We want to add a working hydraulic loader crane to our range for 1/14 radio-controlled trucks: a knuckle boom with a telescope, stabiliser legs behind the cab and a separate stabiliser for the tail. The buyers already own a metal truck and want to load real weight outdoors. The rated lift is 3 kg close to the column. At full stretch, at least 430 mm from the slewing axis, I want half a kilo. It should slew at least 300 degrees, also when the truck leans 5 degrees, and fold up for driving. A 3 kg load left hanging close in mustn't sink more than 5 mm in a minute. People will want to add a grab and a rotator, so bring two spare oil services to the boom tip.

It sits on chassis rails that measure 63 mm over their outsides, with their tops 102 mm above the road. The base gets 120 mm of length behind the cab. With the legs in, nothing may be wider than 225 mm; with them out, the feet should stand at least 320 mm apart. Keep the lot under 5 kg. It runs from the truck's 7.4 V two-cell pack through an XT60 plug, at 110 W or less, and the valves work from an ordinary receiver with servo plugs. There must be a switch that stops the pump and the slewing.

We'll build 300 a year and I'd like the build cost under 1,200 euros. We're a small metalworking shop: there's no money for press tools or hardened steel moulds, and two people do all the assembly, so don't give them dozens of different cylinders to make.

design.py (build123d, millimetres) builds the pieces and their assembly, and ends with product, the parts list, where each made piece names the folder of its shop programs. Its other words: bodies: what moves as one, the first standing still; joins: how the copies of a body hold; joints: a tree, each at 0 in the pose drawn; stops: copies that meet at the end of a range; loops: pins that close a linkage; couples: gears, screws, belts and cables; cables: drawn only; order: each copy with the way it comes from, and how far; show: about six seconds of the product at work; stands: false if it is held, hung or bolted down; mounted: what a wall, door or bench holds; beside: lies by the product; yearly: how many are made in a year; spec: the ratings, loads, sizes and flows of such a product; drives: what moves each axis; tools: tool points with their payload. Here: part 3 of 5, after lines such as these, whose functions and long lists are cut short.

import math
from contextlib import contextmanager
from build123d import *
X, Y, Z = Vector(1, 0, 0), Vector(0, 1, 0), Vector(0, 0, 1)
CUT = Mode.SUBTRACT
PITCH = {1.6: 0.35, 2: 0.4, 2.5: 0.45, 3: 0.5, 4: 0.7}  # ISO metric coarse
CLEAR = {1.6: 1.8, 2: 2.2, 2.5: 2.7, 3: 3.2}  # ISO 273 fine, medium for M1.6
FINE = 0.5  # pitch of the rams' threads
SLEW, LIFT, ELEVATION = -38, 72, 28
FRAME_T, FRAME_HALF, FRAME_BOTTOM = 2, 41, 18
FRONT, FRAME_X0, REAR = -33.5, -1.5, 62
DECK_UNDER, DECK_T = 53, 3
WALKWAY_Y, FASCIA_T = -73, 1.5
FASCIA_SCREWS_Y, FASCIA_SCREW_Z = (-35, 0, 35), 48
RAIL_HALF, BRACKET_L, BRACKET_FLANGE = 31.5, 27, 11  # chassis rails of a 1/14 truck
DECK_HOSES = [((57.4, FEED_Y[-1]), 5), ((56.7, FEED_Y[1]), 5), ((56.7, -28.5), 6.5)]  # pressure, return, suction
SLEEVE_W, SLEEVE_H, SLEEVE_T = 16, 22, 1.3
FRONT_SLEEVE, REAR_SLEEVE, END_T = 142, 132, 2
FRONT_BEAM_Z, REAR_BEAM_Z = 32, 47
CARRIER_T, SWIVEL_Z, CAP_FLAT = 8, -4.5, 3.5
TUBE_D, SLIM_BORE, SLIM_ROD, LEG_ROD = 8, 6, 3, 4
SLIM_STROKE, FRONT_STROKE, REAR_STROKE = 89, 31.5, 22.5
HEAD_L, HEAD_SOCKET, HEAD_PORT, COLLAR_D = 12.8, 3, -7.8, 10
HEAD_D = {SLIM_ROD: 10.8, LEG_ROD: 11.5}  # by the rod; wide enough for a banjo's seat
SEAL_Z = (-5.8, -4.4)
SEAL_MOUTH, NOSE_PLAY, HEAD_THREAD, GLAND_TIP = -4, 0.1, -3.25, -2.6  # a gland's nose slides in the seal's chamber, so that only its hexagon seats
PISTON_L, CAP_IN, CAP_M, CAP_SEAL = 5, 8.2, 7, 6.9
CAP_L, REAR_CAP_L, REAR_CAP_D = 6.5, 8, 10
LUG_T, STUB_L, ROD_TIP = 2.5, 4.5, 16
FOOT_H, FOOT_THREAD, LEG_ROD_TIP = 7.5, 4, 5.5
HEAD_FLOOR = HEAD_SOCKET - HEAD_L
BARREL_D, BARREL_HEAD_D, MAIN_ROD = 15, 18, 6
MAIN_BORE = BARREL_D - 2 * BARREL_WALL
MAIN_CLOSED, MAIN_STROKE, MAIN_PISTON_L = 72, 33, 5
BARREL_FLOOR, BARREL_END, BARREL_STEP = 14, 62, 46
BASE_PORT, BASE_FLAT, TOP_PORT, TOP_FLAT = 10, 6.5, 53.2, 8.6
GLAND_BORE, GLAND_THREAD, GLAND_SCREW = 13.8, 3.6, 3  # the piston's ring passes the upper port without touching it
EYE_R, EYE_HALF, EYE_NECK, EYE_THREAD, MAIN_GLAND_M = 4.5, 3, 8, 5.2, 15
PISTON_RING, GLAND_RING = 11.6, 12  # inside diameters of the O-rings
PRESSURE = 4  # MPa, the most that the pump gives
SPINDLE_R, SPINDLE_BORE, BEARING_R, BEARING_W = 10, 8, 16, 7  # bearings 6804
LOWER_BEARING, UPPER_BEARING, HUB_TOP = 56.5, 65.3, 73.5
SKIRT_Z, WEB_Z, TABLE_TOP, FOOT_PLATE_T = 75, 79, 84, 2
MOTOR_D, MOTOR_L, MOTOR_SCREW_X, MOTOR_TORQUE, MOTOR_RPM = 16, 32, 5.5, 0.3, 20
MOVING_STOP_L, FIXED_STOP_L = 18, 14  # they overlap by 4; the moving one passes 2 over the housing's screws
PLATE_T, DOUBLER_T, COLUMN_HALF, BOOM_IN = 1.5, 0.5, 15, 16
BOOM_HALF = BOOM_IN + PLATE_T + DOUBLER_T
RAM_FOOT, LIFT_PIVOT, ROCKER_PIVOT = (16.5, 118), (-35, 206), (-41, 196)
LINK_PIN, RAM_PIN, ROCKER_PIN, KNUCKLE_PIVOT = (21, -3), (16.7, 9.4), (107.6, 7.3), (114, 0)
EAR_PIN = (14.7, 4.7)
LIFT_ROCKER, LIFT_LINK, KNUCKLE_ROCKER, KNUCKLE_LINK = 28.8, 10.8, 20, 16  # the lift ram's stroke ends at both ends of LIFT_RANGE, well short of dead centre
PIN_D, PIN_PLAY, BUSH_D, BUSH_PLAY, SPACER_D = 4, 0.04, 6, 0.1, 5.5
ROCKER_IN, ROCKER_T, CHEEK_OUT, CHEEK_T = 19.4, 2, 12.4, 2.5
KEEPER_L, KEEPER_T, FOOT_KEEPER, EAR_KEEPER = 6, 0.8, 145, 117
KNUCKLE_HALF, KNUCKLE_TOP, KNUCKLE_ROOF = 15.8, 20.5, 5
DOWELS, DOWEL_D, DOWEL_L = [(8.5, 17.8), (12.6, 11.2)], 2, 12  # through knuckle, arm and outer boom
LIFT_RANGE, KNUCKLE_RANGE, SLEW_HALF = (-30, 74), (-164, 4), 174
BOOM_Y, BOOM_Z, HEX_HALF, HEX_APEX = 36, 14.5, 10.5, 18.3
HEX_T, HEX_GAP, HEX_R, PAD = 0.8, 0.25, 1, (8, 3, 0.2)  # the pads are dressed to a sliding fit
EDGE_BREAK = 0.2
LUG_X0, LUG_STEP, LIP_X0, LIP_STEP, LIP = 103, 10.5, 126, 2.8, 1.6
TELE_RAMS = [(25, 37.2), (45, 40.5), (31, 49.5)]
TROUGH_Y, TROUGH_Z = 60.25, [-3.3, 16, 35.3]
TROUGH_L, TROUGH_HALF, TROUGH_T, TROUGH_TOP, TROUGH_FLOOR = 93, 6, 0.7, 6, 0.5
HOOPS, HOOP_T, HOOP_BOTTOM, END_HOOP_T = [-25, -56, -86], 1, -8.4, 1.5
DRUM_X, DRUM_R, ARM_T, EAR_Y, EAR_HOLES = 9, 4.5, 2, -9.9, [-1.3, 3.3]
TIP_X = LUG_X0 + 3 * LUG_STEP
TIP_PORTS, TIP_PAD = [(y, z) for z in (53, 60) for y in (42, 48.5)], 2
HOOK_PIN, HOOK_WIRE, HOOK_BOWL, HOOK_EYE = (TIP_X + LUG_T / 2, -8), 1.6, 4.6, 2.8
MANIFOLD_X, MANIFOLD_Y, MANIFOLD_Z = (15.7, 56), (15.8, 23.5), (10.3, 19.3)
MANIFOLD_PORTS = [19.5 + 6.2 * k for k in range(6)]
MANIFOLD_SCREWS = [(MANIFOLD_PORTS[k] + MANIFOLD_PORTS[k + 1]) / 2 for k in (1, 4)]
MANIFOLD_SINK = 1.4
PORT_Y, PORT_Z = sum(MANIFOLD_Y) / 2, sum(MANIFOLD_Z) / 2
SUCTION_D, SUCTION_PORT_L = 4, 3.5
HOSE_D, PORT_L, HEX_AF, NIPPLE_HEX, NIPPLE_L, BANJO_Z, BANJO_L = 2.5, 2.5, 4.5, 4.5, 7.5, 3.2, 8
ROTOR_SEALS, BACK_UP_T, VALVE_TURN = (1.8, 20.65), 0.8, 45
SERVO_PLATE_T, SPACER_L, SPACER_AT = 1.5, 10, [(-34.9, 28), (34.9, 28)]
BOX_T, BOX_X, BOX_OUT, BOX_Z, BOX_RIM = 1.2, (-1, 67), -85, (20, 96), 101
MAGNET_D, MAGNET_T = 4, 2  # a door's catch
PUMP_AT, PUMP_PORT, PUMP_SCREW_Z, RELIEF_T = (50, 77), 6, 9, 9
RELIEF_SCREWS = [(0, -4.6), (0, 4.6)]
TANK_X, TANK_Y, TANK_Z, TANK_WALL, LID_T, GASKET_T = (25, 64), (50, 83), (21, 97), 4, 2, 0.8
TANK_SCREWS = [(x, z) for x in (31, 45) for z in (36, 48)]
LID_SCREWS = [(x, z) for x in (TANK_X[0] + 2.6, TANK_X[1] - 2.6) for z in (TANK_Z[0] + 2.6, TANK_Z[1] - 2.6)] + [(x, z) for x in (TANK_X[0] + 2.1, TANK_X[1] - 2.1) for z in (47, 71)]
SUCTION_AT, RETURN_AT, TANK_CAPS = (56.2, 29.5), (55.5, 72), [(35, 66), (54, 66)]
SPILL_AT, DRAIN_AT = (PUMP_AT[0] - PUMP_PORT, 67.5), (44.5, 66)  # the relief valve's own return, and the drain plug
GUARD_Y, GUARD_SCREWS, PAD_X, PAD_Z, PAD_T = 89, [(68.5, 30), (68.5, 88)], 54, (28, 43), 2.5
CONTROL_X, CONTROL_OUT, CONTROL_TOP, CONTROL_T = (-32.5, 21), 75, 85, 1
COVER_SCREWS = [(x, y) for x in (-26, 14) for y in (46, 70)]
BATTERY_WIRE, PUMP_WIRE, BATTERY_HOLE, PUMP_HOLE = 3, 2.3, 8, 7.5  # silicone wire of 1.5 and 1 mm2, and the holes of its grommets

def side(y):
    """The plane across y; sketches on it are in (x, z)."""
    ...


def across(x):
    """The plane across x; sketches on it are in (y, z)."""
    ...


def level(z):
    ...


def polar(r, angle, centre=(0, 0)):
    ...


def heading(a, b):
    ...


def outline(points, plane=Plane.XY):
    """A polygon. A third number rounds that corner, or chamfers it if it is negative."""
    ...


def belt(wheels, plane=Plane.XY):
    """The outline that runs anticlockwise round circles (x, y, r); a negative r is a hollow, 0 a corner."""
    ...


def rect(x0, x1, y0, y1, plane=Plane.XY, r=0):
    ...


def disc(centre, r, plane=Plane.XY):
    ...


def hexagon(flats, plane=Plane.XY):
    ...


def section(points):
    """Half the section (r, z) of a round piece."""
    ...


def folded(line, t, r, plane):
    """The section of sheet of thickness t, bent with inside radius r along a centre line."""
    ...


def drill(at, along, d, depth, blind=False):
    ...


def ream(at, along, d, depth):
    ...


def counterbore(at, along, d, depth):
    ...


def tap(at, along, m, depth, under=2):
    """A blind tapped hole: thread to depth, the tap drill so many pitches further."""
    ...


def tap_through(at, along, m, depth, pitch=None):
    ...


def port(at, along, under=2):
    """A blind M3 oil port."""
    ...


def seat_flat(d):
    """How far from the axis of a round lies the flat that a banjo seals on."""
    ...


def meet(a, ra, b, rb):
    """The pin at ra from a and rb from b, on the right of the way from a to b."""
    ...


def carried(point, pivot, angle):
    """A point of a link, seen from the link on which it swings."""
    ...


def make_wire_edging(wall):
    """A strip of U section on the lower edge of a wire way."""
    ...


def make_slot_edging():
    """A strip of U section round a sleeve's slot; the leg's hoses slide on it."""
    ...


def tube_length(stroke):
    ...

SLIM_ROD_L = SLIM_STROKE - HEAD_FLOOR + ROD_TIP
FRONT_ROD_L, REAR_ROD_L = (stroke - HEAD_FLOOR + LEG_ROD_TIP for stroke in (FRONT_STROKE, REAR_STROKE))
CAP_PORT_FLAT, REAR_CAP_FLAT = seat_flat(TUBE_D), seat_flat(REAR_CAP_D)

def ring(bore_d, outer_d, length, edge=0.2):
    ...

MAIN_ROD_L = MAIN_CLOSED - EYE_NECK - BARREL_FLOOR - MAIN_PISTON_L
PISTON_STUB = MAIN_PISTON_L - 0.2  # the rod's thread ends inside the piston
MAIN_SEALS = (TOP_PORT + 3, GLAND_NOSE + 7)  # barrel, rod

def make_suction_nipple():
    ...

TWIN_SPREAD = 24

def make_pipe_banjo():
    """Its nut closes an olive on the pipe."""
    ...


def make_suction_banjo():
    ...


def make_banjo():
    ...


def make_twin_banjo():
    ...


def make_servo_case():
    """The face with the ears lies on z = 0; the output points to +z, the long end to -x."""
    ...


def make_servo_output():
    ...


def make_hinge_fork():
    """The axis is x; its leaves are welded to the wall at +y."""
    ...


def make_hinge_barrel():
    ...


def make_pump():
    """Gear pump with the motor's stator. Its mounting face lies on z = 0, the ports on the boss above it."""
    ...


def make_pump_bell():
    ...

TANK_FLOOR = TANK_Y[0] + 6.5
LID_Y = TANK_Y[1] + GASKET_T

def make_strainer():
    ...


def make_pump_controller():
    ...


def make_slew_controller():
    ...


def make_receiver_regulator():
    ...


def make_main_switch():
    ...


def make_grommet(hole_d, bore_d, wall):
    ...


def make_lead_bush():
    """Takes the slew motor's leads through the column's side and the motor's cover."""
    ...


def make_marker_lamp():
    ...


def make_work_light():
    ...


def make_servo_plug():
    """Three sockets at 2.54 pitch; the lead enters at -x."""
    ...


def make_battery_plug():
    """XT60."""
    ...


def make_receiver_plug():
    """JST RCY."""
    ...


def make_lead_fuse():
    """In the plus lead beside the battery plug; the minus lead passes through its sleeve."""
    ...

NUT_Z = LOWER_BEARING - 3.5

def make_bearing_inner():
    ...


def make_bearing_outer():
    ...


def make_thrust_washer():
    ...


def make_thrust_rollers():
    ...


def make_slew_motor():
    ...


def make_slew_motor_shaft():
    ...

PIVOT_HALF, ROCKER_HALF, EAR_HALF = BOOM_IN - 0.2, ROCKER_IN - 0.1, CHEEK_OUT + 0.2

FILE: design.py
def pivot_pin(half):
    r = (PIN_D - PIN_PLAY) / 2
    with BuildPart() as pin:
        revolve(section([(0, -half), (r, -half, -0.25), (r, half, -0.25), (0, half)]), Axis.Z)
        for hand in (1, -1):
            tap((0, 0, hand * half), -hand * Z, 2.5, 5.7)
    return pin.part


def make_foot_pin():
    return pivot_pin(COLUMN_HALF)


def make_boom_pin():
    return pivot_pin(BOOM_HALF)


def make_rocker_pin():
    return pivot_pin(ROCKER_IN + ROCKER_T)


# ---------------------------------------------------------------- outer boom

def hex_outline(inset, plane, r=HEX_R + HEX_T):
    """The boom's six-sided section, inset from the outside of the outer boom."""
    half, apex = HEX_HALF - inset, HEX_APEX - inset / math.cos(math.radians(30))
    flank = apex - half * math.tan(math.radians(30))
    return outline([(BOOM_Y + y, BOOM_Z + z, r) for y, z in ((0, -apex), (half, -flank), (half, flank), (0, apex), (-half, flank), (-half, -flank))], plane)


def inset(k):
    return k * (HEX_T + HEX_GAP)


def tails(k):
    """Where the top and the keel of section k begin."""
    return -18 + 2 * k, 7 + 2 * k


def mouth(k, back=0):
    """The stepped front edge of section k from keel to top; with back, the rear edge of its collar."""
    lug, lip, drop = LUG_X0 + k * LUG_STEP + LUG_T - back, LIP_X0 + k * LIP_STEP + LUG_T - back, 1.4 * bool(back)
    return [(lip, -15), (lip, 11 + 2 * k - drop), (lug, 19.5 + 1.5 * k - drop), (lug, 70)]


def boom_section(k):
    top, keel = tails(k)
    slant = 11 - 0.65 * k
    front = mouth(k) if k < 3 else [(TIP_X + LUG_T, -15), (TIP_X + LUG_T, 70)]
    with BuildPart() as tube:
        extrude(hex_outline(inset(k), across(top)) - hex_outline(inset(k) + HEX_T, across(top), HEX_R), 170, dir=X)
        extrude(outline([(keel, -15), *front, (top, 70), (top, BOOM_Z + slant), (keel, BOOM_Z - slant)], side(0)), 60, dir=Y, mode=Mode.INTERSECT)
        for x, z in DOWELS if k == 0 else ():
            ream((x, BOOM_Y - HEX_HALF, z), Y, DOWEL_D, HEX_T)
    return tube.part


def make_outer_boom():
    """The tail's cut edges lie open to the hand and the hoses, and are brushed round; the collar covers the mouth's."""
    with BuildPart() as boom:
        add(boom_section(0))
        tail = [edge for face in boom.faces().filter_by(GeomType.PLANE) if face.normal_at().X < -0.5 for edge in face.edges()]
        fillet([edge for edge in tail if tail.count(edge) == 1], EDGE_BREAK)
    return boom.part


def make_first_extension():
    return boom_section(1)


def make_second_extension():
    return boom_section(2)


def make_third_extension():
    return boom_section(3)


def make_slide_pad():
    with BuildPart() as pad:
        extrude(rect(0, PAD[0], -PAD[1] / 2, PAD[1] / 2, r=1), PAD[2], dir=Z)
    return pad.part


COLLAR_SPLIT = BOOM_Y + HEX_HALF + LIP + 0.4  # the trough's pad hangs beyond the lips


def collar(k):
    """The lip round the mouth of section k, with lugs for its ram, the rod before it and its trough."""
    x, (y, z), pad = LUG_X0 + k * LUG_STEP, TELE_RAMS[k], TROUGH_Y - TROUGH_HALF - END_HOOP_T - 0.3
    face = across(x)
    lugs = [[(y, z, 5), (y + 1.5, 25, 1.5), (34, 31, 1.5)], [(*TELE_RAMS[0], 4), (29, 26, 1.5), (43, 26, 1.5), (y, z, 5)], [(y, z, 5), (29.5, 26, 1.5), (42.5, 26, 1.5), (*TELE_RAMS[1], 4)]][k]
    arm = (20.5, 24.5) if k < 2 else (33, 38)
    with BuildPart() as lip:
        extrude(hex_outline(inset(k) - LIP, face, 3), 30, dir=X)
        extrude(outline(mouth(k) + mouth(k, LUG_T)[::-1], side(0)), 60, dir=Y, mode=Mode.INTERSECT)
        extrude(belt(lugs, face), LUG_T, dir=X)
        extrude(rect(43, pad, *arm, face, 1), LUG_T, dir=X)
        extrude(rect(COLLAR_SPLIT, pad, TROUGH_Z[k] - 4, max(arm[1], TROUGH_Z[k] + TROUGH_TOP), face, 1), LUG_T, dir=X)
        extrude(hex_outline(inset(k) - 0.08, face), 30, dir=X, mode=CUT)
        drill((x, y, z), X, SLIM_ROD + 3.2, LUG_T)
        if k:
            drill((x, *TELE_RAMS[k - 1]), X, CLEAR[3], LUG_T)
        for dz in EAR_HOLES:
            drill((x, TROUGH_Y + EAR_Y, TROUGH_Z[k] + dz), X, CLEAR[1.6], LUG_T)
    return lip.part


def make_outer_collar():
    return collar(0)


def make_first_collar():
    return collar(1)


def make_second_collar():
    return collar(2)


HOOK_LUG = (BOOM_Y + 1.8, BOOM_Y + 5)


def make_boom_tip():
    face, (ys, zs) = across(TIP_X), zip(*TIP_PORTS)
    with BuildPart() as tip:
        extrude(hex_outline(inset(3) - LIP, face, 3), LUG_T, dir=X)
        extrude(outline([(27.2, 22), (44.8, 22), (44.8, 42, 4), (51.5, 50, 2), (51.5, 56), (39, 56), (27.2, 53.5, 3)], face), LUG_T, dir=X)
        extrude(rect(min(ys) - 3.2, max(ys) + 3.2, min(zs) - 3.2, max(zs) + 3.2, across(TIP_X - TIP_PAD), 2), LUG_T + 2 * TIP_PAD, dir=X)
        extrude(rect(*HOOK_LUG, HOOK_PIN[1], 2, face), LUG_T, dir=X)
        extrude(disc(HOOK_PIN, HOOK_EYE, side(HOOK_LUG[0])), HOOK_LUG[1] - HOOK_LUG[0], dir=Y)
        extrude(hex_outline(inset(3) - 0.08, face), LUG_T, dir=X, mode=CUT)
        drill((TIP_X, *TELE_RAMS[2]), X, CLEAR[3], LUG_T)
        for at in TIP_PORTS:
            tap_through((TIP_X - TIP_PAD, *at), X, 3, LUG_T + 2 * TIP_PAD)
        tap_through((HOOK_PIN[0], HOOK_LUG[0], HOOK_PIN[1]), Y, 2, HOOK_LUG[1] - HOOK_LUG[0])
    return tip.part


HOOK_NECK, HOOK_FLAT = 3, 2
HOOK_SEAT = 4 + math.sqrt((HOOK_NECK + HOOK_BOWL) ** 2 - HOOK_NECK**2)  # centre of the bowl, from the pin


def make_hook():
    """Its pin is the y axis; the bowl lies along +x."""
    turn = math.degrees(math.acos(HOOK_NECK / (HOOK_NECK + HOOK_BOWL)))
    with BuildPart() as hook:
        with BuildLine() as path:
            shank = Line((2, 0), (4, 0))
            neck = JernArc(shank @ 1, shank % 1, HOOK_NECK, turn)
            bowl = JernArc(neck @ 1, neck % 1, HOOK_BOWL, -turn - 195)
        sweep(disc((0, 0), HOOK_WIRE - 0.1, across(2)), path.line)
        extrude(disc((0, 0), HOOK_EYE, side(-HOOK_WIRE)), 2 * HOOK_WIRE, dir=Y)
        split(bisect_by=across(-HOOK_FLAT))  # a flat for the gate
        drill((0, -HOOK_WIRE, 0), Y, CLEAR[2], 2 * HOOK_WIRE)
    return hook.part


def make_trough():
    """The hoses run out through the hoops under it, round the drum and back inside it."""
    y, z = TROUGH_HALF - TROUGH_T / 2, TROUGH_FLOOR + TROUGH_T / 2
    with BuildPart() as trough:
        extrude(folded([(-y, TROUGH_TOP), (-y, z), (y, z), (y, TROUGH_TOP)], TROUGH_T, TROUGH_T, across(0)), TROUGH_L, dir=-X)
    return trough.part


def hoop(t, ear=False):
    half, seat, floor = TROUGH_HALF + t, TROUGH_HALF + 0.05, TROUGH_FLOOR - 0.05
    with BuildPart() as frame:
        extrude(outline([(-half, HOOP_BOTTOM - t, 1.5), (half, HOOP_BOTTOM - t, 1.5), (half, TROUGH_TOP), (seat, TROUGH_TOP), (seat, floor, 1.25), (-seat, floor, 1.25), (-seat, TROUGH_TOP), (-half, TROUGH_TOP)], across(0)), t, dir=-X)
        extrude(rect(-TROUGH_HALF, TROUGH_HALF, HOOP_BOTTOM, TROUGH_FLOOR - t, across(0), 0.8), t, dir=-X, mode=CUT)
        if ear:
            extrude(outline([(EAR_Y - 2.1, -3.6, 1), (-half, -3.6), (-half, 5.6), (EAR_Y - 2.1, 5.6, 1.8)], across(0)), t, dir=-X)
            for z in EAR_HOLES:
                tap_through((0, EAR_Y, z), -X, 1.6, t)
    return frame.part


def make_hoop():
    return hoop(HOOP_T)


def make_end_hoop():
    return hoop(END_HOOP_T, ear=True)


ARM_Y = -TROUGH_HALF - END_HOOP_T


def make_drum_arm():
    with BuildPart() as arm:
        extrude(belt([(0, -4, 0), (DRUM_X, 0, 3), (0, 4, 0)], side(ARM_Y)), ARM_T, dir=Y)
        tap_through((DRUM_X, ARM_Y, 0), Y, 2, ARM_T)
    return arm.part


def make_hose_drum():
    with BuildPart() as drum:
        revolve(section([(1.1, 0), (DRUM_R, 0, -0.3), (DRUM_R, 11), (DRUM_R + 1.5, 11), (DRUM_R + 1.5, 12, -0.3), (2.1, 12), (2.1, 8), (1.1, 8)]), Axis.Z)
    return drum.part


def make_knuckle():
    """Forks round the link; the hoses leave through the window in its roof."""
    slot, half = EAR_HALF + 0.1, KNUCKLE_HALF
    keeper = polar(KEEPER_L, EAR_KEEPER, EAR_PIN)
    with BuildPart() as knuckle:
        extrude(belt([(0, 0, 4.5), (*EAR_PIN, 4.5), (15.2, KNUCKLE_TOP, 0), (-1.5, KNUCKLE_TOP, 0), (-7, 9, -5.5)], side(-half)), 2 * half, dir=Y)
        extrude(belt([(*EAR_PIN, 4.5), (*keeper, 2.8)], side(-BOOM_HALF)), BOOM_HALF - half, dir=Y)
        extrude(rect(-8, 22, -slot, slot, level(KNUCKLE_TOP - KNUCKLE_ROOF)), 2 * KNUCKLE_TOP, dir=-Z, mode=CUT)
        extrude(rect(1.5, 12.5, -8, 11, level(KNUCKLE_TOP), 3.5), KNUCKLE_ROOF, dir=-Z, mode=CUT)
        for x, z in DOWELS:
            ream((x, half, z), -Y, DOWEL_D, 6)
        for x, z in ((0, 0), EAR_PIN):
            ream((x, -BOOM_HALF, z), Y, PIN_D, BOOM_HALF + half)
        tap_through((keeper[0], -BOOM_HALF, keeper[1]), Y, 1.6, BOOM_HALF - slot)
    return knuckle.part


ARM_LOW, ARM_CORNER = MANIFOLD_Z[0] - 1.3, (19, KNUCKLE_HALF)
ARM_OUTLINE = [(2, KNUCKLE_HALF), ARM_CORNER, (ARM_CORNER[0], 14.2), (57, 14.2), (57, BOOM_Y - HEX_HALF), (6, BOOM_Y - HEX_HALF)]
ARM_ROOM, ARM_ROOM_R = (MANIFOLD_X[0] - 0.5, 60, *MANIFOLD_Z), 1.6
ARM_SLOT, ARM_SLOT_R = (MANIFOLD_PORTS[0] - 2.9, MANIFOLD_PORTS[-1] + 2.9, PORT_Y - 2.8, PORT_Y + 2.8), 2.2


def make_knuckle_arm():
    """Sets the outer boom off to one side of the knuckle, and houses the manifold."""
    flank, half, low = BOOM_Y - HEX_HALF, KNUCKLE_HALF, ARM_LOW
    with BuildPart() as arm:
        extrude(outline(ARM_OUTLINE, level(low)), KNUCKLE_TOP - low, dir=Z)
        extrude(rect(*ARM_ROOM, side(MANIFOLD_Y[1]), ARM_ROOM_R), 11, dir=-Y, mode=CUT)
        extrude(rect(*ARM_SLOT, level(low), ARM_SLOT_R), KNUCKLE_TOP - low, dir=Z, mode=CUT)
        for x in MANIFOLD_SCREWS:
            tap_through((x, flank, PORT_Z), -Y, 1.6, flank - MANIFOLD_Y[1])
        for x, z in DOWELS:
            ream((x, flank, z), -Y, DOWEL_D, flank - half)
    return arm.part


def make_manifold():
    low, high = MANIFOLD_Z[0] + 0.05, MANIFOLD_Z[1] - 0.05
    with BuildPart() as block:
        extrude(rect(*MANIFOLD_X, low, high, side(MANIFOLD_Y[0]), 1.2), MANIFOLD_Y[1] - MANIFOLD_Y[0], dir=Y)
        for x in MANIFOLD_PORTS:
            drill((x, PORT_Y, low), Z, 2.5, high - low)
            port((x, PORT_Y, low), Z)
            port((x, PORT_Y, high), -Z)
        tap((MANIFOLD_X[1], PORT_Y, PORT_Z), -X, 3, 4)
        port((MANIFOLD_PORTS[0], MANIFOLD_Y[0], PORT_Z), Y)
        for x in MANIFOLD_SCREWS:
            drill((x, MANIFOLD_Y[0], PORT_Z), Y, CLEAR[1.6], MANIFOLD_Y[1] - MANIFOLD_Y[0])
            counterbore((x, MANIFOLD_Y[0], PORT_Z), Y, 3.2, MANIFOLD_SINK)
    return block.part


# ---------------------------------------------------------------- standard parts

HEADS = {"ISO4762": {1.6: (3, 1.6), 2: (3.8, 2), 3: (5.5, 3)}, "ISO7045": {1.6: (3.2, 1.3), 2: (4, 1.6)}, "thin": {2.5: (6, 0.9), 3: (7, 1)}}


def make_screw(kind, m, length):
    with BuildPart() as screw:
        shank = [(0, -length), (m / 2, -length, -0.12 * m)]
        if kind == "ISO4026":
            head, top = [(m / 2, 0)], 0
        elif kind == "ISO10642":
            head, top = [(m / 2, -0.62 * m), (1.12 * m, 0)], 0
        else:
            d, top = HEADS[kind][m]
            head = [(m / 2, 0), (d / 2, 0), (d / 2, top, 0.6 * top if kind == "ISO7045" else -0.1 * m)]
        revolve(section([*shank, *head, (0, top)]), Axis.Z)
        if kind == "ISO7045":
            for w, h in ((0.5 * m, 0.12 * m), (0.12 * m, 0.5 * m)):
                extrude(rect(-w, w, -h, h, level(top)), 0.6 * top, dir=-Z, mode=CUT)
        else:
            extrude(hexagon((0.8 if kind == "ISO4762" else 0.5) * m, level(top)), 0.45 * m, dir=-Z, mode=CUT)
    return screw.part


def make_nut(m, flats, height):
    with BuildPart() as nut:
        extrude(hexagon(flats) - disc((0, 0), m / 2), height, dir=Z)
    return nut.part


def make_o_ring(d):
    with BuildPart() as seal:
        Torus(d / 2 + 0.5, 0.5)
    return seal.part


def make_magnet():
    return ring(0, MAGNET_D, MAGNET_T, 0.15)


def make_ball(d):
    with BuildPart() as ball:
        Sphere(d / 2)
    return ball.part


SHOULDER_L = 2 * CAP_FLAT + 0.5


def make_swivel_screw():
    """Its shoulder seats on z = 0."""
    with BuildPart() as screw:
        revolve(section([(0, -4), (1.5, -4, -0.3), (1.5, 0), (1.98, 0), (1.98, SHOULDER_L), (3.5, SHOULDER_L), (3.5, SHOULDER_L + 1.5, -0.3), (0, SHOULDER_L + 1.5)]), Axis.Z)
        extrude(hexagon(2, level(SHOULDER_L + 1.5)), 1.5, dir=-Z, mode=CUT)
    return screw.part


def make_bundle_tie(r=4):
    with BuildPart() as tie:
        extrude(disc((0, 0), r + 0.5), 0.7, both=True)
        extrude(rect(r + 0.2, r + 2.6, -1.2, 1.2), 1.1, both=True)
        drill((0, 0, -1.1), Z, 2 * r, 2.2)
    return tie.part


def make_loop_tie():
    """Round the hoses where they turn from one trough to the next."""
    with BuildPart() as tie:
        loop = [(-3.9, 0, 1.5), (3.9, 0, 1.5), (1.3, 1.9, 1.5), (-1.3, 1.9, 1.5)]
        extrude(belt([(x, y, r + 0.5) for x, y, r in loop]), 0.7, both=True)
        extrude(rect(-8, -5.6, -1.2, 1.2), 1.1, both=True)
        extrude(belt(loop), 2, both=True, mode=CUT)
    return tie.part


def make_hose_tie():
    """Round a slim ram and the hose beside it."""
    with BuildPart() as tie:
        loop = [(0, 0, TUBE_D / 2), (6, 0, HOSE_D / 2 + 0.1)]
        extrude(belt([(x, y, r + 0.5) for x, y, r in loop]), 1.4, dir=Z)
        extrude(rect(-6.3, -4.2, -1.2, 1.2, level(-0.4)), 2.2, dir=Z)
        extrude(belt(loop, level(-1)), 4, dir=Z, mode=CUT)
    return tie.part


# ---------------------------------------------------------------- parts list

PIECES, SHAPES = {}, {}
RED, BLACK, BRIGHT = "#f0281c paint", "#17191d paint", "stainless steel"
STEEL, SHEET, INOX, TURNED = "mild steel S235", "steel DC01", "stainless steel 304", "stainless steel 303"
BRASS, ALU = "brass C360", "aluminium 6061-T6"


def made(material, finish, *names):
    """A name stands for the piece of that folder and function; (name, other) is another piece in the shape of the other."""
    for name in names:
        name, shape = name if isinstance(name, tuple) else (name, name)
        folder = shape.lower().replace(" ", "_")
        PIECES[name], SHAPES[name] = {"folder": folder, "material": material, "finish": finish}, globals()["make_" + folder]


def bought(name, sold_as, shape, material=None, finish=None, grams=None):
    given = {"bought": sold_as, "material": material, "finish": finish, "grams": grams}
    PIECES[name], SHAPES[name] = {key: value for key, value in given.items() if value}, shape


def thread(name, male, m, start, end, pitch=None):
    """start and end: points, or heights on the z axis."""
    start, end = (point if isinstance(point, tuple) else (0, 0, point) for point in (start, end))
    PIECES[name].setdefault("threads", []).append({"male": male, "d": m, "pitch": pitch or PITCH[m], "from": start, "to": end})


made(STEEL, BLACK, "Frame", "Deck", "Fascia", "Fascia lug", "Handrail", "Rear bracket", ("Front bracket", "Rear bracket"), "Bracket packer", "Bezel", "Front sleeve", "Sleeve end", "Ground pad")
made(SHEET, BLACK, "Pump box", "Pump box lid", "Pump box face", "Lower door", "Upper door", "Door handle", "Guard", "Control tray", "Control cover")
made(INOX, BRIGHT, "Rear sleeve", "Rear end plate", "Beam", "Hood", "Hood cheek", "Drop packer", "Drop plate", "Servo plate", "Keeper", "Hose bar", "Slim tube", "Front leg tube", "Rear leg tube")
made(INOX, RED, "Foot plate", "Motor plate", "Column near side", "Column far side", "Column back", "Column web", "Gusset", "Boom side", "Heel doubler", "Nose doubler", "Boom back", "Boom belly", "Outer boom", "Trough", "Hoop", "End hoop", "Drum arm")
made(INOX, BLACK, "Lift rocker", "Knuckle rocker", "Lift cheek", "Knuckle cheek", "First extension", "Second extension", "Third extension", "Tank lid")
made(TURNED, BRIGHT, "Foot", "Slim rod", "Beam rod", "Front leg rod", "Rear leg rod", "Telescope cap", "Beam cap", "Front leg cap", "Rear leg cap", "Main rod", "Rod eye", "Port plug", "Valve rotor", "Bearing spacer", "Spindle nut")
made("alloy steel 42CrMo4", "steel", "Slew pinion")
made("stainless steel 420", BRIGHT, "Foot pin", "Boom pin", "Rocker pin")
made(BRASS, "brass", "Slim gland", "Leg gland", "Slim piston", "Main piston", "Nipple", "Hose sleeve", "Valve block", "Relief block", "Front distributor", "Slew wheel", "Filler cap")
made(BRASS, BLACK, "Slim head", "Leg head", "Leg collar", "Leg carrier", "Main barrel", "Main gland", "Ear bush", "Link sleeve", "Boom spacer", ("Link bush", "Pivot bush"), "Breather cap", "Manifold")
made(BRASS, RED, "Pivot bush", "Rocker bush", "Knuckle arm")
made("structural steel S355", RED, "Knuckle")
made("phosphor bronze", "bronze", "Pinion bush")
made("copper", "copper", "Pressure pipe")
made(BRASS, "nickel", "Leg bracket", "Foot spacer", "Rear leg collar")
made("brass C260", "brass", "Slide pad")
made(INOX, RED, "Outer collar", "Hook")
made(INOX, BLACK, "First collar", "Second collar", "Boom tip")
made(ALU, "black anodised", "Tank", "Slew housing", "Rear distributor")
made(TURNED, RED, "Turntable")
made(TURNED, BLACK, "Motor cover")
made("acetal (POM)", "black plastic", "Ram guide", "Hose drum")
made("rubber NBR", "black rubber", "Tank gasket")
made("spring steel", "steel", "Relief spring")
made("FR4", "green", "Power board")

SERVO, GEARMOTOR = "digital servo 20 x 8 mm, 6 to 7.4 V, 0.12 N m at 6 V, metal gears", "planetary gear motor 16 mm, 7.4 V, 20 rpm, 0.3 N m"
PUMP, THRUST = "gear pump 0.05 cm3, 4 MPa, with brushless outrunner motor 7.4 V 900 KV 15 A", "needle thrust bearing AXK 2542 with two AS washers"
bought("Servo case", SERVO, make_servo_case, "aluminium", "black plastic", 5.6)
bought("Servo output", SERVO, make_servo_output, "steel", "steel", 0.4)
bought("Slew motor", GEARMOTOR, make_slew_motor, "steel", "zinc steel", 28)
bought("Slew motor shaft", GEARMOTOR, make_slew_motor_shaft, "steel", "steel", 1)
bought("Pump", PUMP, make_pump, "steel", "steel", 95)
bought("Pump bell", PUMP, make_pump_bell, "steel", "orange anodised", 25)
bought("Bearing inner", "BEARING 6804", make_bearing_inner)
bought("Bearing outer", "BEARING 6804", make_bearing_outer)
bought("Thrust washer", THRUST, make_thrust_washer, "bearing steel 100Cr6", "ground steel", 7)
bought("Thrust rollers", THRUST, make_thrust_rollers, "bearing steel 100Cr6", "ground steel", 14)
bought("Hinge fork", "miniature weld-on hinge 10 x 2.4", make_hinge_fork, INOX, BRIGHT, 0.2)
bought("Hinge barrel", "miniature weld-on hinge 10 x 2.4", make_hinge_barrel, INOX, BRIGHT, 0.2)
bought("Banjo", "banjo fitting M3 for 2.5 mm hose, with bolt, seals and hose sleeve", make_banjo, "brass", "nickel", 1)
bought("Twin banjo", "twin banjo fitting M3 for 2.5 mm hose, with bolt, seals and hose sleeves", make_twin_banjo, "brass", "nickel", 1.3)
bought("Pipe banjo", "compression banjo fitting M3 for 3 mm pipe, with bolt, seals, olive and nut", make_pipe_banjo, "brass", "brass", 1.3)
bought("Suction banjo", "banjo fitting M4 for 4 mm hose, with bolt, seals and hose sleeve", make_suction_banjo, "brass", "nickel", 1.8)
bought("Suction nipple", "hose nipple M4 for 4 mm hose", make_suction_nipple, "brass", "brass", 0.9)
bought("Strainer", "brass gauze suction strainer M4", make_strainer, "brass", "brass", 1.5)
bought("Swivel screw", "shoulder screw 4 x 7.5, M3", make_swivel_screw, INOX, BRIGHT, 1.3)
bought("Wave washer", "DIN137 M4", lambda: ring(4.3, 9, 0.5, 0))
bought("Hook washer", "NYLON M2", lambda: ring(2.2, 5, 0.3, 0))
bought("Relief ball", "BALL 2.5", lambda: make_ball(2.5))
bought("Moving stop", f"hardened dowel ISO 8734 3 m6 x {MOVING_STOP_L}", lambda: ring(0, 3, MOVING_STOP_L, 0.3), "bearing steel 100Cr6", "ground steel", 1)
bought("Fixed stop", f"hardened dowel ISO 8734 3 m6 x {FIXED_STOP_L}", lambda: ring(0, 3, FIXED_STOP_L, 0.3), "bearing steel 100Cr6", "ground steel", 0.8)
bought("Knuckle dowel", f"ISO2338 {DOWEL_D}x{DOWEL_L}", lambda: ring(0, DOWEL_D, DOWEL_L))
bought("Door magnet", f"MAGNET {MAGNET_D}x{MAGNET_T}", make_magnet)
bought("Back-up ring", "PTFE back-up ring 4.4 x 5.95 x 0.8", lambda: ring(4.4, 5.95, BACK_UP_T, 0), "PTFE", "white plastic", 0.02)
for name, wall, shape in (("Slot edging", SLEEVE_T, make_slot_edging), ("Near wire edging", FRAME_T, lambda: make_wire_edging(FRAME_T)), ("Far wire edging", FRAME_T + CONTROL_T, lambda: make_wire_edging(FRAME_T + CONTROL_T))):
    bought(name, f"flexible nylon edge clip strip for {wall} mm sheet, cut to length", shape, "PA6", "black plastic", 0.1)
    PIECES[name]["flexible"] = True
bought("Servo spacer", f"aluminium spacer 4 x 2.2 x {SPACER_L}", lambda: ring(2.2, 4, SPACER_L, 0), "aluminium", "aluminium", 0.3)
bought("Board spacer", "nylon spacer 4 x 2.2 x 3", lambda: ring(2.2, 4, 3, 0), "PA6", "white plastic", 0.05)
bought("Captive nut M1.6", "ISO4032 M1.6", lambda: make_nut(1.6, 3.2, 1.3), INOX, BRIGHT)
bought("Captive nut M2", "ISO4032 M2", lambda: make_nut(2, 4, 1.6), INOX, BRIGHT)
bought("Nut M2", "ISO4032 M2", lambda: make_nut(2, 4, 1.6))
bought("Nut M3", "ISO4032 M3", lambda: make_nut(3, 5.5, 2.4))
bought("Thin nut M3", "ISO4035 M3", lambda: make_nut(3, 5.5, 1.5))
bought("Switch nut", "panel nut M6x0.75", lambda: make_nut(6, 8, 1.6), "brass", "nickel", 0.4)
for size in (2, 3, 4, 4.2, MAIN_ROD, PISTON_RING, GLAND_RING):
    bought(f"O-ring {size}x1", f"ORING {size}x1", lambda size=size: make_o_ring(size), "rubber NBR")
bought("Pump controller", "brushless speed controller 2S, 30 A, with programmable current limit and low-voltage cut-off, without BEC", make_pump_controller, "FR4", "black plastic", 18)
bought("Slew controller", "brushed reversing speed controller 2S, 5 A, with stall cut-out, without BEC", make_slew_controller, "FR4", "black plastic", 4)
bought("Receiver regulator", "step-down regulator module 6 V, 4 A", make_receiver_regulator, "FR4", "black plastic", 2)
bought("Main switch", "miniature toggle switch on-off, 3 A, M6 bush", make_main_switch, "PA6", "nickel", 5)

for name, sizes in (("Battery grommet", (BATTERY_HOLE, 6.4, CONTROL_T)), ("Pump grommet", (PUMP_HOLE, 6, BOX_T)), ("Hose grommet", (5, 3.6, DECK_T)),
                    ("Suction grommet", (6.5, 4.6, DECK_T)), ("Frame grommet", (6.5, 4.6, FRAME_T)), ("Spindle grommet", (2 * SPINDLE_BORE + 1, 14.5, FOOT_PLATE_T))):
    bought(name, "rubber grommet {} x {} x {}".format(*sizes), lambda sizes=sizes: make_grommet(*sizes), "rubber NBR", "black rubber", 0.1)
bought("Lead bush", "rubber cable bush 3 x 2.2 x 6", make_lead_bush, "rubber NBR", "black rubber", 0.1)
bought("Marker lamp", "LED marker lamp, amber, 2 V 20 mA", make_marker_lamp, "PC", "#f5a623 plastic", 0.3)
bought("Work light", "LED work light on a stalk, white, 3 V 20 mA", make_work_light, "ABS", "black plastic", 0.6)
bought("Servo plug", "servo plug, 3 pins at 2.54", make_servo_plug, "PA6", "black plastic", 0.4)
bought("Battery plug", "XT60 plug", make_battery_plug, "PA6", "#e3c04a plastic", 3.5)
bought("Receiver plug", "JST RCY plug, 2 pins", make_receiver_plug, "PA6", "red plastic", 0.4)
bought("Lead fuse", "in-line mini blade fuse 25 A in its sleeve", make_lead_fuse, "PVC", "black plastic", 3)
bought("Bundle tie", "cable tie 1.4 x 70", make_bundle_tie, "PA6", "black plastic", 0.1)
bought("Anchor tie", "cable tie 1.4 x 70", lambda: make_bundle_tie(3.1), "PA6", "black plastic", 0.1)
bought("Loop tie", "cable tie 1.4 x 70", make_loop_tie, "PA6", "black plastic", 0.1)
bought("Hose tie", "cable tie 1.4 x 70", make_hose_tie, "PA6", "black plastic", 0.1)

for name in ("Slim tube", "Front leg tube", "Rear leg tube"):
    thread(name, False, CAP_M, 0, 4.5, FINE)
for name in ("Telescope cap", "Beam cap", "Front leg cap", "Rear leg cap"):
    thread(name, True, CAP_M, 3.7, 0.9, FINE)
    flat, depth = (REAR_CAP_FLAT, REAR_CAP_L / 2) if name == "Rear leg cap" else (CAP_PORT_FLAT, CAP_L / 2)
    thread(name, False, 3, (flat, 0, -depth), (flat - 3.25, 0, -depth))
for kind, rod in (("Slim", SLIM_ROD), ("Leg", LEG_ROD)):
    thread(f"{kind} head", False, rod + 3, 0, HEAD_THREAD, FINE)
    thread(f"{kind} gland", True, rod + 3, GLAND_TIP, 1, FINE)
for name in ("Slim rod", "Beam rod", "Front leg rod", "Rear leg rod"):
    thread(name, True, 2.5, -STUB_L, -0.9)
thread("Slim rod", True, 3, SLIM_ROD_L, SLIM_ROD_L - 8.5)
thread("Front leg rod", True, 3, FRONT_ROD_L + FOOT_THREAD, FRONT_ROD_L + 0.9)
thread("Rear leg rod", True, 3, REAR_ROD_L + FOOT_THREAD, REAR_ROD_L + 0.9)
thread("Slim piston", False, 2.5, 0, -PISTON_L)
thread("Foot", False, 3, FOOT_H, FOOT_H - FOOT_THREAD - 0.8)
thread("Main barrel", False, MAIN_GLAND_M, BARREL_END, BARREL_END - GLAND_THREAD, FINE)
thread("Main gland", True, MAIN_GLAND_M, BARREL_END - GLAND_SCREW, BARREL_END - 0.9, FINE)
thread("Main rod", True, 4, -PISTON_STUB, -1.2)
thread("Main rod", True, 4, MAIN_ROD_L + EYE_THREAD, MAIN_ROD_L + 1.2)
thread("Main piston", False, 4, 0, -MAIN_PISTON_L)
thread("Rod eye", False, 4, -EYE_NECK, EYE_THREAD + 1.1 - EYE_NECK)
thread("Turntable", True, 2 * SPINDLE_R, NUT_Z - 0.5, LOWER_BEARING + 0.7, FINE)
thread("Spindle nut", False, 2 * SPINDLE_R, 0, 3.5, FINE)
for name in ("Nipple", "Port plug"):
    thread(name, True, 3, -PORT_L, -0.9)
for name, m, length in (("Banjo", 3, PORT_L), ("Twin banjo", 3, PORT_L), ("Pipe banjo", 3, PORT_L), ("Strainer", 4, PORT_L), ("Suction banjo", 4, SUCTION_PORT_L), ("Suction nipple", 4, SUCTION_PORT_L)):
    thread(name, True, m, 0, -length)
for name in ("Filler cap", "Breather cap"):
    thread(name, True, 6, -3.8, -1.3, 0.75)
for at in TANK_CAPS:
    thread("Tank", False, 6, (*at, TANK_Z[1]), (*at, TANK_Z[1] - TANK_WALL), 0.75)
thread("Swivel screw", True, 3, 0, -4)
thread("Main switch", True, 6, -CONTROL_T, 5, 0.75)
thread("Switch nut", False, 6, 0, 1.6, 0.75)
for x in (-MOTOR_SCREW_X, MOTOR_SCREW_X):
    thread("Slew motor", False, 2, (x, 0, 0), (x, 0, 4))
for y in (-PUMP_SCREW_Z, PUMP_SCREW_Z):
    thread("Pump", False, 2, (0, y, 0), (0, y, -6))
for at in RELIEF_SCREWS:
    thread("Pump", False, 2, (*at, BOX_T + 0.3), (*at, BOX_T - 5.7))


# ---------------------------------------------------------------- putting it together
# put() places a copy, gives it to a body and adds its step to the order of assembly.
# "solder" is silver solder, and "glue" on a thread is removable anaerobic locker that also seals
# Nipples and port plugs go in with the same sealant, which is not listed as a join

PLACES, BODIES, JOINS, JOINTS, LOOPS, STOPS, DRIVES = {}, {"base": []}, [], [], [], [], []
ORDER = []
BENCH = [ORDER]
BASE = Location()
SCREW_NAMES = {"ISO4762": "Cap screw", "ISO7045": "Pan screw", "ISO10642": "Countersunk screw", "ISO4026": "Set screw", "thin": "Thin head screw"}


def spot(frame, point):
    return [round(v, 3) for v in (frame * Pos(*point)).position]


def way_in(frame, way):
    return [round(v, 5) for v in ((frame * Pos(*way)).position - frame.position).normalized()]


def aim(frame, at, z, x=None):
    return frame * Location(Plane(origin=at, z_dir=z, x_dir=x))


def swung(frame, pivot, angle):
    """The frame of a link that is pinned at pivot (x, z) and raised by angle."""
    return frame * Pos(pivot[0], 0, pivot[1]) * Rot(0, -angle, 0)


def step(names, frame, way, travel, **more):
    BENCH[-1].append({"put": names, **({"from": way_in(frame, way), "travel": travel} if BENCH[-1] and way is not None else {}), **more})


def place(piece, at, body="base"):
    PLACES.setdefault(piece, []).append(at)
    name = f"{piece}-{len(PLACES[piece])}"
    BODIES.setdefault(body, []).append(name)
    return name


def put(piece, at, body="base", way=Z, travel=25, **joins):
    """way: where it comes from, in its own coordinates. joins: weld=copy, solder=[copies], ..."""
    name = place(piece, at, body)
    step([name], at, way, travel)
    for kind, others in joins.items():
        JOINS.extend([name, other, kind] for other in ([others] if isinstance(others, str) else others))
    return name


@contextmanager
def aside(label, frame=BASE, way=Z, travel=60):
    """What is built on the bench, and then goes in as one."""
    BENCH.append([])
    yield
    ORDER.append({"group": label, "steps": BENCH.pop()})
    step([f"@{label}"], frame, way, travel)


def screw(kind, m, length, frame, at, out, body="base", **joins):
    piece = f"{SCREW_NAMES[kind]} M{m}x{length}"
    if piece not in PIECES and kind == "thin":
        bought(piece, f"thin head socket screw M{m}x{length}", lambda: make_screw(kind, m, length), INOX, BRIGHT, 0.3)
        thread(piece, True, m, 0, -length)
    elif piece not in PIECES:
        bought(piece, f"{kind} M{m}x{length}", lambda: make_screw(kind, m, length), finish=BRIGHT)
    return put(piece, aim(frame, at, out), body, travel=length + 4, **joins)


def captive_nut(m, at, out, sheet):
    """Soldered on before painting, it gives a screw a full thread behind thin sheet."""
    put(f"Captive nut M{m}", aim(BASE, at, out), travel=3, solder=sheet)


def edging(piece, at, sheet):
    strip = place(piece, at)
    step([strip], at, None, 0, in_place="opened")
    JOINS.append([strip, sheet, "clamp"])


def hose_tie(at, body, tube):
    """On the copy of that tube which was put last."""
    tie = place("Hose tie", at, body)
    step([tie], at, None, 0, in_place="tied")
    JOINS.append([tie, f"{tube}-{len(PLACES[tube])}", "tie"])


def o_ring(size, frame, z, body, way=Z, travel=12):
    return put(f"O-ring {size}x1", frame * Pos(0, 0, z), body, way, travel)


def fitting(piece, frame, at, out, body="base", tail=None):
    """Screws a fitting into a port, and gives where its hose begins: body, point, direction, and the length of a barb."""
    seat = aim(frame, at, out, tail)
    put(piece, seat, body, travel=6)
    if piece == "Nipple":
        put("Hose sleeve", seat * Pos(0, 0, NIPPLE_HEX), body, travel=3.2)
    if tail is None:
        return body, spot(seat, (0, 0, NIPPLE_L)), way_in(seat, Z), NIPPLE_L - NIPPLE_HEX
    ends = [(body, spot(seat, (*polar(BANJO_L, angle), BANJO_Z)), way_in(seat, polar(1, angle))) for angle in (0, -TWIN_SPREAD, TWIN_SPREAD)]
    return ends[1:] if piece == "Twin banjo" else ends[0]


def joint(name, kind, on, moves, frame, at, axis, limits=None, **more):
    JOINTS.append({"name": name, "type": kind, "on": on, "moves": moves, "at": spot(frame, at), "axis": way_in(frame, axis), **({"range": [round(v, 2) for v in limits]} if limits else {}), **more})


def slim_ram(label, head, fixed, moving, kind, out=0, tails=(-Z, Z), banjo="Banjo", speed=30, seat=(), turn=0):
    """Builds a ram up to its gland. Gives the ends of its hoses: the one that pushes, and the one that pulls.
    Tube and cap are a matched pair: the cap is run home dry, its port sets the head's before that is soldered, and it goes back with locker.
    turn: from the cap's port to the head's."""
    tube, cap, rod, size, stroke, flat, depth = {
        "telescope": ("Slim tube", "Telescope cap", "Slim rod", "Slim", SLIM_STROKE, CAP_PORT_FLAT, CAP_L / 2),
        "beam": ("Slim tube", "Beam cap", "Beam rod", "Slim", SLIM_STROKE, CAP_PORT_FLAT, CAP_L / 2),
        "front": ("Front leg tube", "Front leg cap", "Front leg rod", "Leg", FRONT_STROKE, CAP_PORT_FLAT, CAP_L / 2),
        "rear": ("Rear leg tube", "Rear leg cap", "Rear leg rod", "Leg", REAR_STROKE, REAR_CAP_FLAT, REAR_CAP_L / 2)}[kind]
    rod_d, turned = SLIM_ROD if size == "Slim" else LEG_ROD, head * Rot(0, 0, turn)
    foot, piston = head * Pos(0, 0, HEAD_FLOOR - tube_length(stroke)), head * Pos(0, 0, HEAD_FLOOR - stroke + out)
    barrel = put(tube, foot, fixed, -Z, 45, solder=seat)
    front = put(f"{size} head", turned, fixed, solder=barrel)
    with aside(f"{label} rod", head, -Z, 140):
        ram = put(rod, piston, moving)
        plunger = put("Slim piston", piston, moving, -Z, glue=ram)
        o_ring(4.2, piston, -PISTON_L / 2, moving, -Z)
    with aside(f"{label} cap", head, -Z, 15):
        rear = put(cap, foot, fixed, glue=barrel)
        o_ring(4.2, foot, CAP_SEAL, fixed)
    o_ring(rod_d, head, sum(SEAL_Z) / 2, fixed, travel=45)
    pull = fitting(banjo, turned, (seat_flat(HEAD_D[rod_d]), 0, HEAD_PORT), X, fixed, tails[0])
    if seat:  # up between the bracket's cheeks, then into its port
        BENCH[-1][-1] = {"put": BENCH[-1][-1]["put"], "path": [[far * v for v in way_in(head, way)] for far, way in ((2.7, X), (14, Z))]}
    push = fitting("Nipple" if tails[1] is None else banjo, foot, (flat, 0, -depth), X, fixed, tails[1])
    force = round(PRESSURE * math.pi * SLIM_BORE**2 / 4)  # pushing; it pulls with 85 N on a 3 rod and 63 N on a 4 rod
    DRIVES.append({"joint": label, "by": [barrel, ram], "rated": force, "peak": force, "speed": speed})
    STOPS.extend([{"joint": label, "at": -out, "between": [plunger, rear]}, {"joint": label, "at": stroke - out, "between": [plunger, front]}])
    return push, pull


def linkage(angle, pivot, pin, rocker_at, rocker, link, foot):
    """Where the link's pin and the rod's eye lie when a boom stands at angle, and the headings of ram, rocker and link."""
    at = carried(pin, pivot, angle)
    eye = meet(rocker_at, rocker, at, link)
    return at, eye, {"barrel": heading(foot, eye), "rocker": heading(rocker_at, eye), "link": heading(at, eye) - angle}


def swings(sizes, pose, limits):
    """The ranges of ram, rocker and link that go with a boom's range."""
    rest, run = linkage(pose, *sizes)[2], [linkage(angle, *sizes)[2] for angle in range(limits[0], limits[1] + 1)]
    return {name: [end((headings[name] - rest[name] + 180) % 360 - 180 for headings in run) for end in (min, max)] for name in rest}


def ram_torque(sizes, angle):
    """N m at the boom's pivot, at full pressure."""
    a, b = (math.dist(sizes[-1], linkage(angle + turn, *sizes)[1]) for turn in (-0.5, 0.5))
    return round(PRESSURE * math.pi * MAIN_BORE**2 / 4 * math.degrees(b - a) / 1000, 1)


LINKAGES = {"lift": (LIFT_PIVOT, LINK_PIN, ROCKER_PIVOT, LIFT_ROCKER, LIFT_LINK, RAM_FOOT), "knuckle": (KNUCKLE_PIVOT, EAR_PIN, ROCKER_PIN, KNUCKLE_ROCKER, KNUCKLE_LINK, RAM_PIN)}
SWINGS = {"lift": swings(LINKAGES["lift"], LIFT, LIFT_RANGE), "knuckle": swings(LINKAGES["knuckle"], ELEVATION - LIFT, KNUCKLE_RANGE)}


def main_ram(label, frame, foot, eye, hand, on):
    """A ram between two pins of frame; hand is the side of its upper port."""
    angle, out = heading(foot, eye), math.dist(foot, eye) - MAIN_CLOSED
    along, sideways = (Vector(x, 0, z) for x, z in (polar(1, angle), polar(1, angle + 90 * hand)))
    ram = aim(frame, (foot[0], 0, foot[1]), along, sideways)
    piston, fixed, moving = ram * Pos(0, 0, BARREL_FLOOR + MAIN_PISTON_L + out), f"{label} barrel", f"{label} rod"
    barrel = put("Main barrel", ram, fixed)
    with aside(f"{label} rod", ram, Z, 60):
        rod = put("Main rod", piston, moving)
        plunger = put("Main piston", piston, moving, -Z, glue=rod)
        o_ring(PISTON_RING, piston, -MAIN_PISTON_L / 2, moving, -Z)
    with aside(f"{label} gland", ram, Z, 60):
        gland = put("Main gland", ram, fixed)
        o_ring(GLAND_RING, ram, MAIN_SEALS[0], fixed, -Z)
        o_ring(MAIN_ROD, ram, MAIN_SEALS[1], fixed)
    put("Rod eye", ram * Pos(0, 0, MAIN_CLOSED + out), moving, glue=rod)
    joint(f"{label} barrel", "hinge", on, fixed, frame, (foot[0], 0, foot[1]), -Y, SWINGS[label]["barrel"])
    joint(f"{label} ram", "slide", fixed, moving, ram, (0, 0, BARREL_END), Z, (-out, MAIN_STROKE - out))
    RAMS[label] = ram
    STOPS.extend([{"joint": f"{label} ram", "at": round(-out, 2), "between": [plunger, barrel]}, {"joint": f"{label} ram", "at": round(MAIN_STROKE - out, 2), "between": [plunger, gland]}])
    return [barrel, plunger], (fitting("Banjo", ram, (0, -BASE_FLAT, BASE_PORT), -Y, fixed, 3 * hand * X - 4 * Z), fitting("Banjo", ram, (TOP_FLAT, 0, TOP_PORT), X, fixed, -Z))


def pin(piece, frame, at, body):
    return put(piece, aim(frame, (at[0], 0, at[1]), -Y), body, travel=50)


def pin_screw(shaft, frame, at, y, body, keeper=None):
    """Closes the end of a pin at y; with a keeper's angle, through a keeper that is screwed to the plate."""
    out = math.copysign(1, y) * Y
    if keeper is not None:
        (dx, dz), (x, z) = polar(1, keeper), polar(KEEPER_L, keeper, at)
        put("Keeper", aim(frame, (at[0], y, at[1]), out, (dx, 0, dz)), body, travel=8)
        y += math.copysign(KEEPER_T, y)
        screw("ISO7045", 1.6, 3, frame, (x, y, z), out, body)
    screw("thin", 2.5, 5, frame, (at[0], y, at[1]), out, body, glue=shaft)


def pinned(frame, at, body):
    shaft = pin("Boom pin", frame, at, body)
    for y in (-BOOM_HALF, BOOM_HALF):
        pin_screw(shaft, frame, at, y, body)


def spacers(piece, frame, at, body, way):
    for hand in (1, -1):
        put(piece, aim(frame, (at[0], hand * (EYE_HALF + 0.1), at[1]), hand * Y, way), body, X, 30)


def link(label, cheek, bush, half, frame, at, eye, way):
    """Two cheeks on a bush, with a sleeve on each side of the rod's eye."""
    own, length, body = swung(frame, at, heading(at, eye)), math.dist(at, eye), f"{label} link"
    with aside(body, frame, way, 40):
        tube = put(bush, aim(own, (0, -half, 0), Y), body)
        for hand, y in ((-1, -CHEEK_OUT), (1, CHEEK_OUT - CHEEK_T)):
            plate = put(cheek, own * Pos(0, y, 0), body, hand * Y, solder=tube)
            put("Link sleeve", aim(own, (length, hand * ROCKER_HALF, 0), -hand * Y), body, -Z, solder=plate)


def rockers(label, piece, frame, at, eye, on):
    body, angle, outside = f"{label} rocker", heading(at, eye), ROCKER_IN + ROCKER_T
    shafts = [pin("Rocker pin", frame, centre, body) for centre in (at, eye)]
    for hand, y in ((-1, -outside), (1, ROCKER_IN)):
        put(piece, swung(frame, at, angle) * Pos(0, y, 0), body, hand * Y, 8)
    for shaft, centre, keeper in zip(shafts, (at, eye), (angle, angle + 180)):
        pin_screw(shaft, frame, centre, -outside, body, keeper)
        pin_screw(shaft, frame, centre, outside, body)
    joint(body, "hinge", on, body, frame, (at[0], 0, at[1]), -Y, SWINGS[label]["rocker"])
    LOOPS.extend({"between": [other, body], "at": spot(frame, (eye[0], 0, eye[1])), "axis": way_in(frame, -Y)} for other in (f"{label} link", f"{label} rod"))


ENDS, RAMS = {}, {}  # where the hoses begin and end; the frames of the rams

# Base weldment
FRONT_SLEEVES = {"near front": Pos(FRONT + SLEEVE_W / 2, FRONT_SLEEVE / 2, FRONT_BEAM_Z) * Rot(0, 0, 180), "far front": Pos(FRONT + 1.5 * SLEEVE_W, -FRONT_SLEEVE / 2, FRONT_BEAM_Z)}
frame = put("Frame", BASE)
inner_sleeve = put("Front sleeve", FRONT_SLEEVES["far front"], way=-Z, weld=frame)
outer_sleeve = put("Front sleeve", FRONT_SLEEVES["near front"], way=-Z, weld=[frame, inner_sleeve])
for at, tube in zip(FRONT_SLEEVES.values(), (outer_sleeve, inner_sleeve)):
    put("Sleeve end", at, way=-Y, weld=tube)
MOUNTED = []
for turn in (0, 180):
    MOUNTED.append(put("Rear bracket", Pos(REAR - BRACKET_L / 2, 0, 0) * Rot(0, 0, turn), way=-Z, weld=frame))
    at = Pos(FRONT + SLEEVE_W, 0, 0) * Rot(0, 0, turn)
    MOUNTED.append(put("Front bracket", at, way=-Z, weld=put("Bracket packer", at, way=-Z, weld=[inner_sleeve, outer_sleeve])))
tray = put("Control tray", BASE, way=Y, travel=45, weld=[frame, outer_sleeve])
for at in COVER_SCREWS:
    captive_nut(1.6, (*at, CONTROL_TOP - CONTROL_T), -Z, tray)
deck = put("Deck", BASE, travel=45, weld=frame)
put("Handrail", BASE, weld=deck)
for y in FASCIA_SCREWS_Y:
    put("Fascia lug", Pos(0, y, 0), way=-X, weld=deck)
put("Fascia", BASE, way=-X - Y)
for y in FASCIA_SCREWS_Y:
    screw("ISO7045", 1.6, 4, BASE, (FRONT - FASCIA_T, y, FASCIA_SCREW_Z), -X)
edging("Near wire edging", Pos(0, -FRAME_HALF, 0), frame)
edging("Far wire edging", Pos(0, FRAME_HALF - FRAME_T, 0), frame)
for at, tube in zip(FRONT_SLEEVES.values(), (outer_sleeve, inner_sleeve)):
    edging("Slot edging", at, tube)
for (at, _), piece in zip(DECK_HOSES, ("Hose grommet", "Hose grommet", "Suction grommet")):
    put(piece, Pos(*at, DECK_UNDER))
put("Frame grommet", aim(BASE, (SUCTION_AT[0], FRAME_HALF - FRAME_T, SUCTION_AT[1]), Y))

# Tank
with aside("tank", way=Y):
    put("Tank", BASE)
    put("Strainer", aim(BASE, (SUCTION_AT[0], TANK_FLOOR, SUCTION_AT[1]), Y), travel=35)
    put("Tank gasket", Pos(0, TANK_Y[1] - 0.1, 0), way=Y)
    put("Tank lid", Pos(0, LID_Y, 0), way=Y)
    for x, z in LID_SCREWS:
        screw("ISO7045", 1.6, 6, BASE, (x, LID_Y + LID_T, z), Y)
    for piece, at in zip(("Filler cap", "Breather cap"), TANK_CAPS):
        put(piece, Pos(*at, TANK_Z[1]))
    ENDS["tank out"] = fitting("Suction nipple", BASE, (SUCTION_AT[0], TANK_Y[0], SUCTION_AT[1]), -Y)
    ENDS["tank in"] = fitting("Banjo", BASE, (RETURN_AT[0], TANK_Y[0], RETURN_AT[1]), -Y, tail=Z)
    ENDS["tank spill"] = fitting("Nipple", BASE, (SPILL_AT[0], TANK_Y[0], SPILL_AT[1]), -Y)
    fitting("Port plug", BASE, (*DRAIN_AT, TANK_Z[0]), -Z)
    with aside("guard", way=X + Y, travel=25):
        guard = put("Guard", BASE)
        for z in PAD_Z:
            captive_nut(1.6, (PAD_X, GUARD_Y - BOX_T, z), -Y, guard)
    for at in GUARD_SCREWS:
        screw("ISO7045", 1.6, 3, BASE, (TANK_X[1] + BOX_T, *at), X)
    for z in PAD_Z:
        put("Ground pad", Pos(PAD_X, GUARD_Y, z), way=Y)
        screw("ISO7045", 1.6, 5, BASE, (PAD_X, GUARD_Y + PAD_T, z), Y)
for x, z in TANK_SCREWS:
    screw("thin", 2.5, 5, BASE, (x, FRAME_HALF - FRAME_T, z), -Y)

# Valve bank
CHANNELS = ["beams", "legs", "lift", "knuckle", "telescope", "first spare", "second spare"]
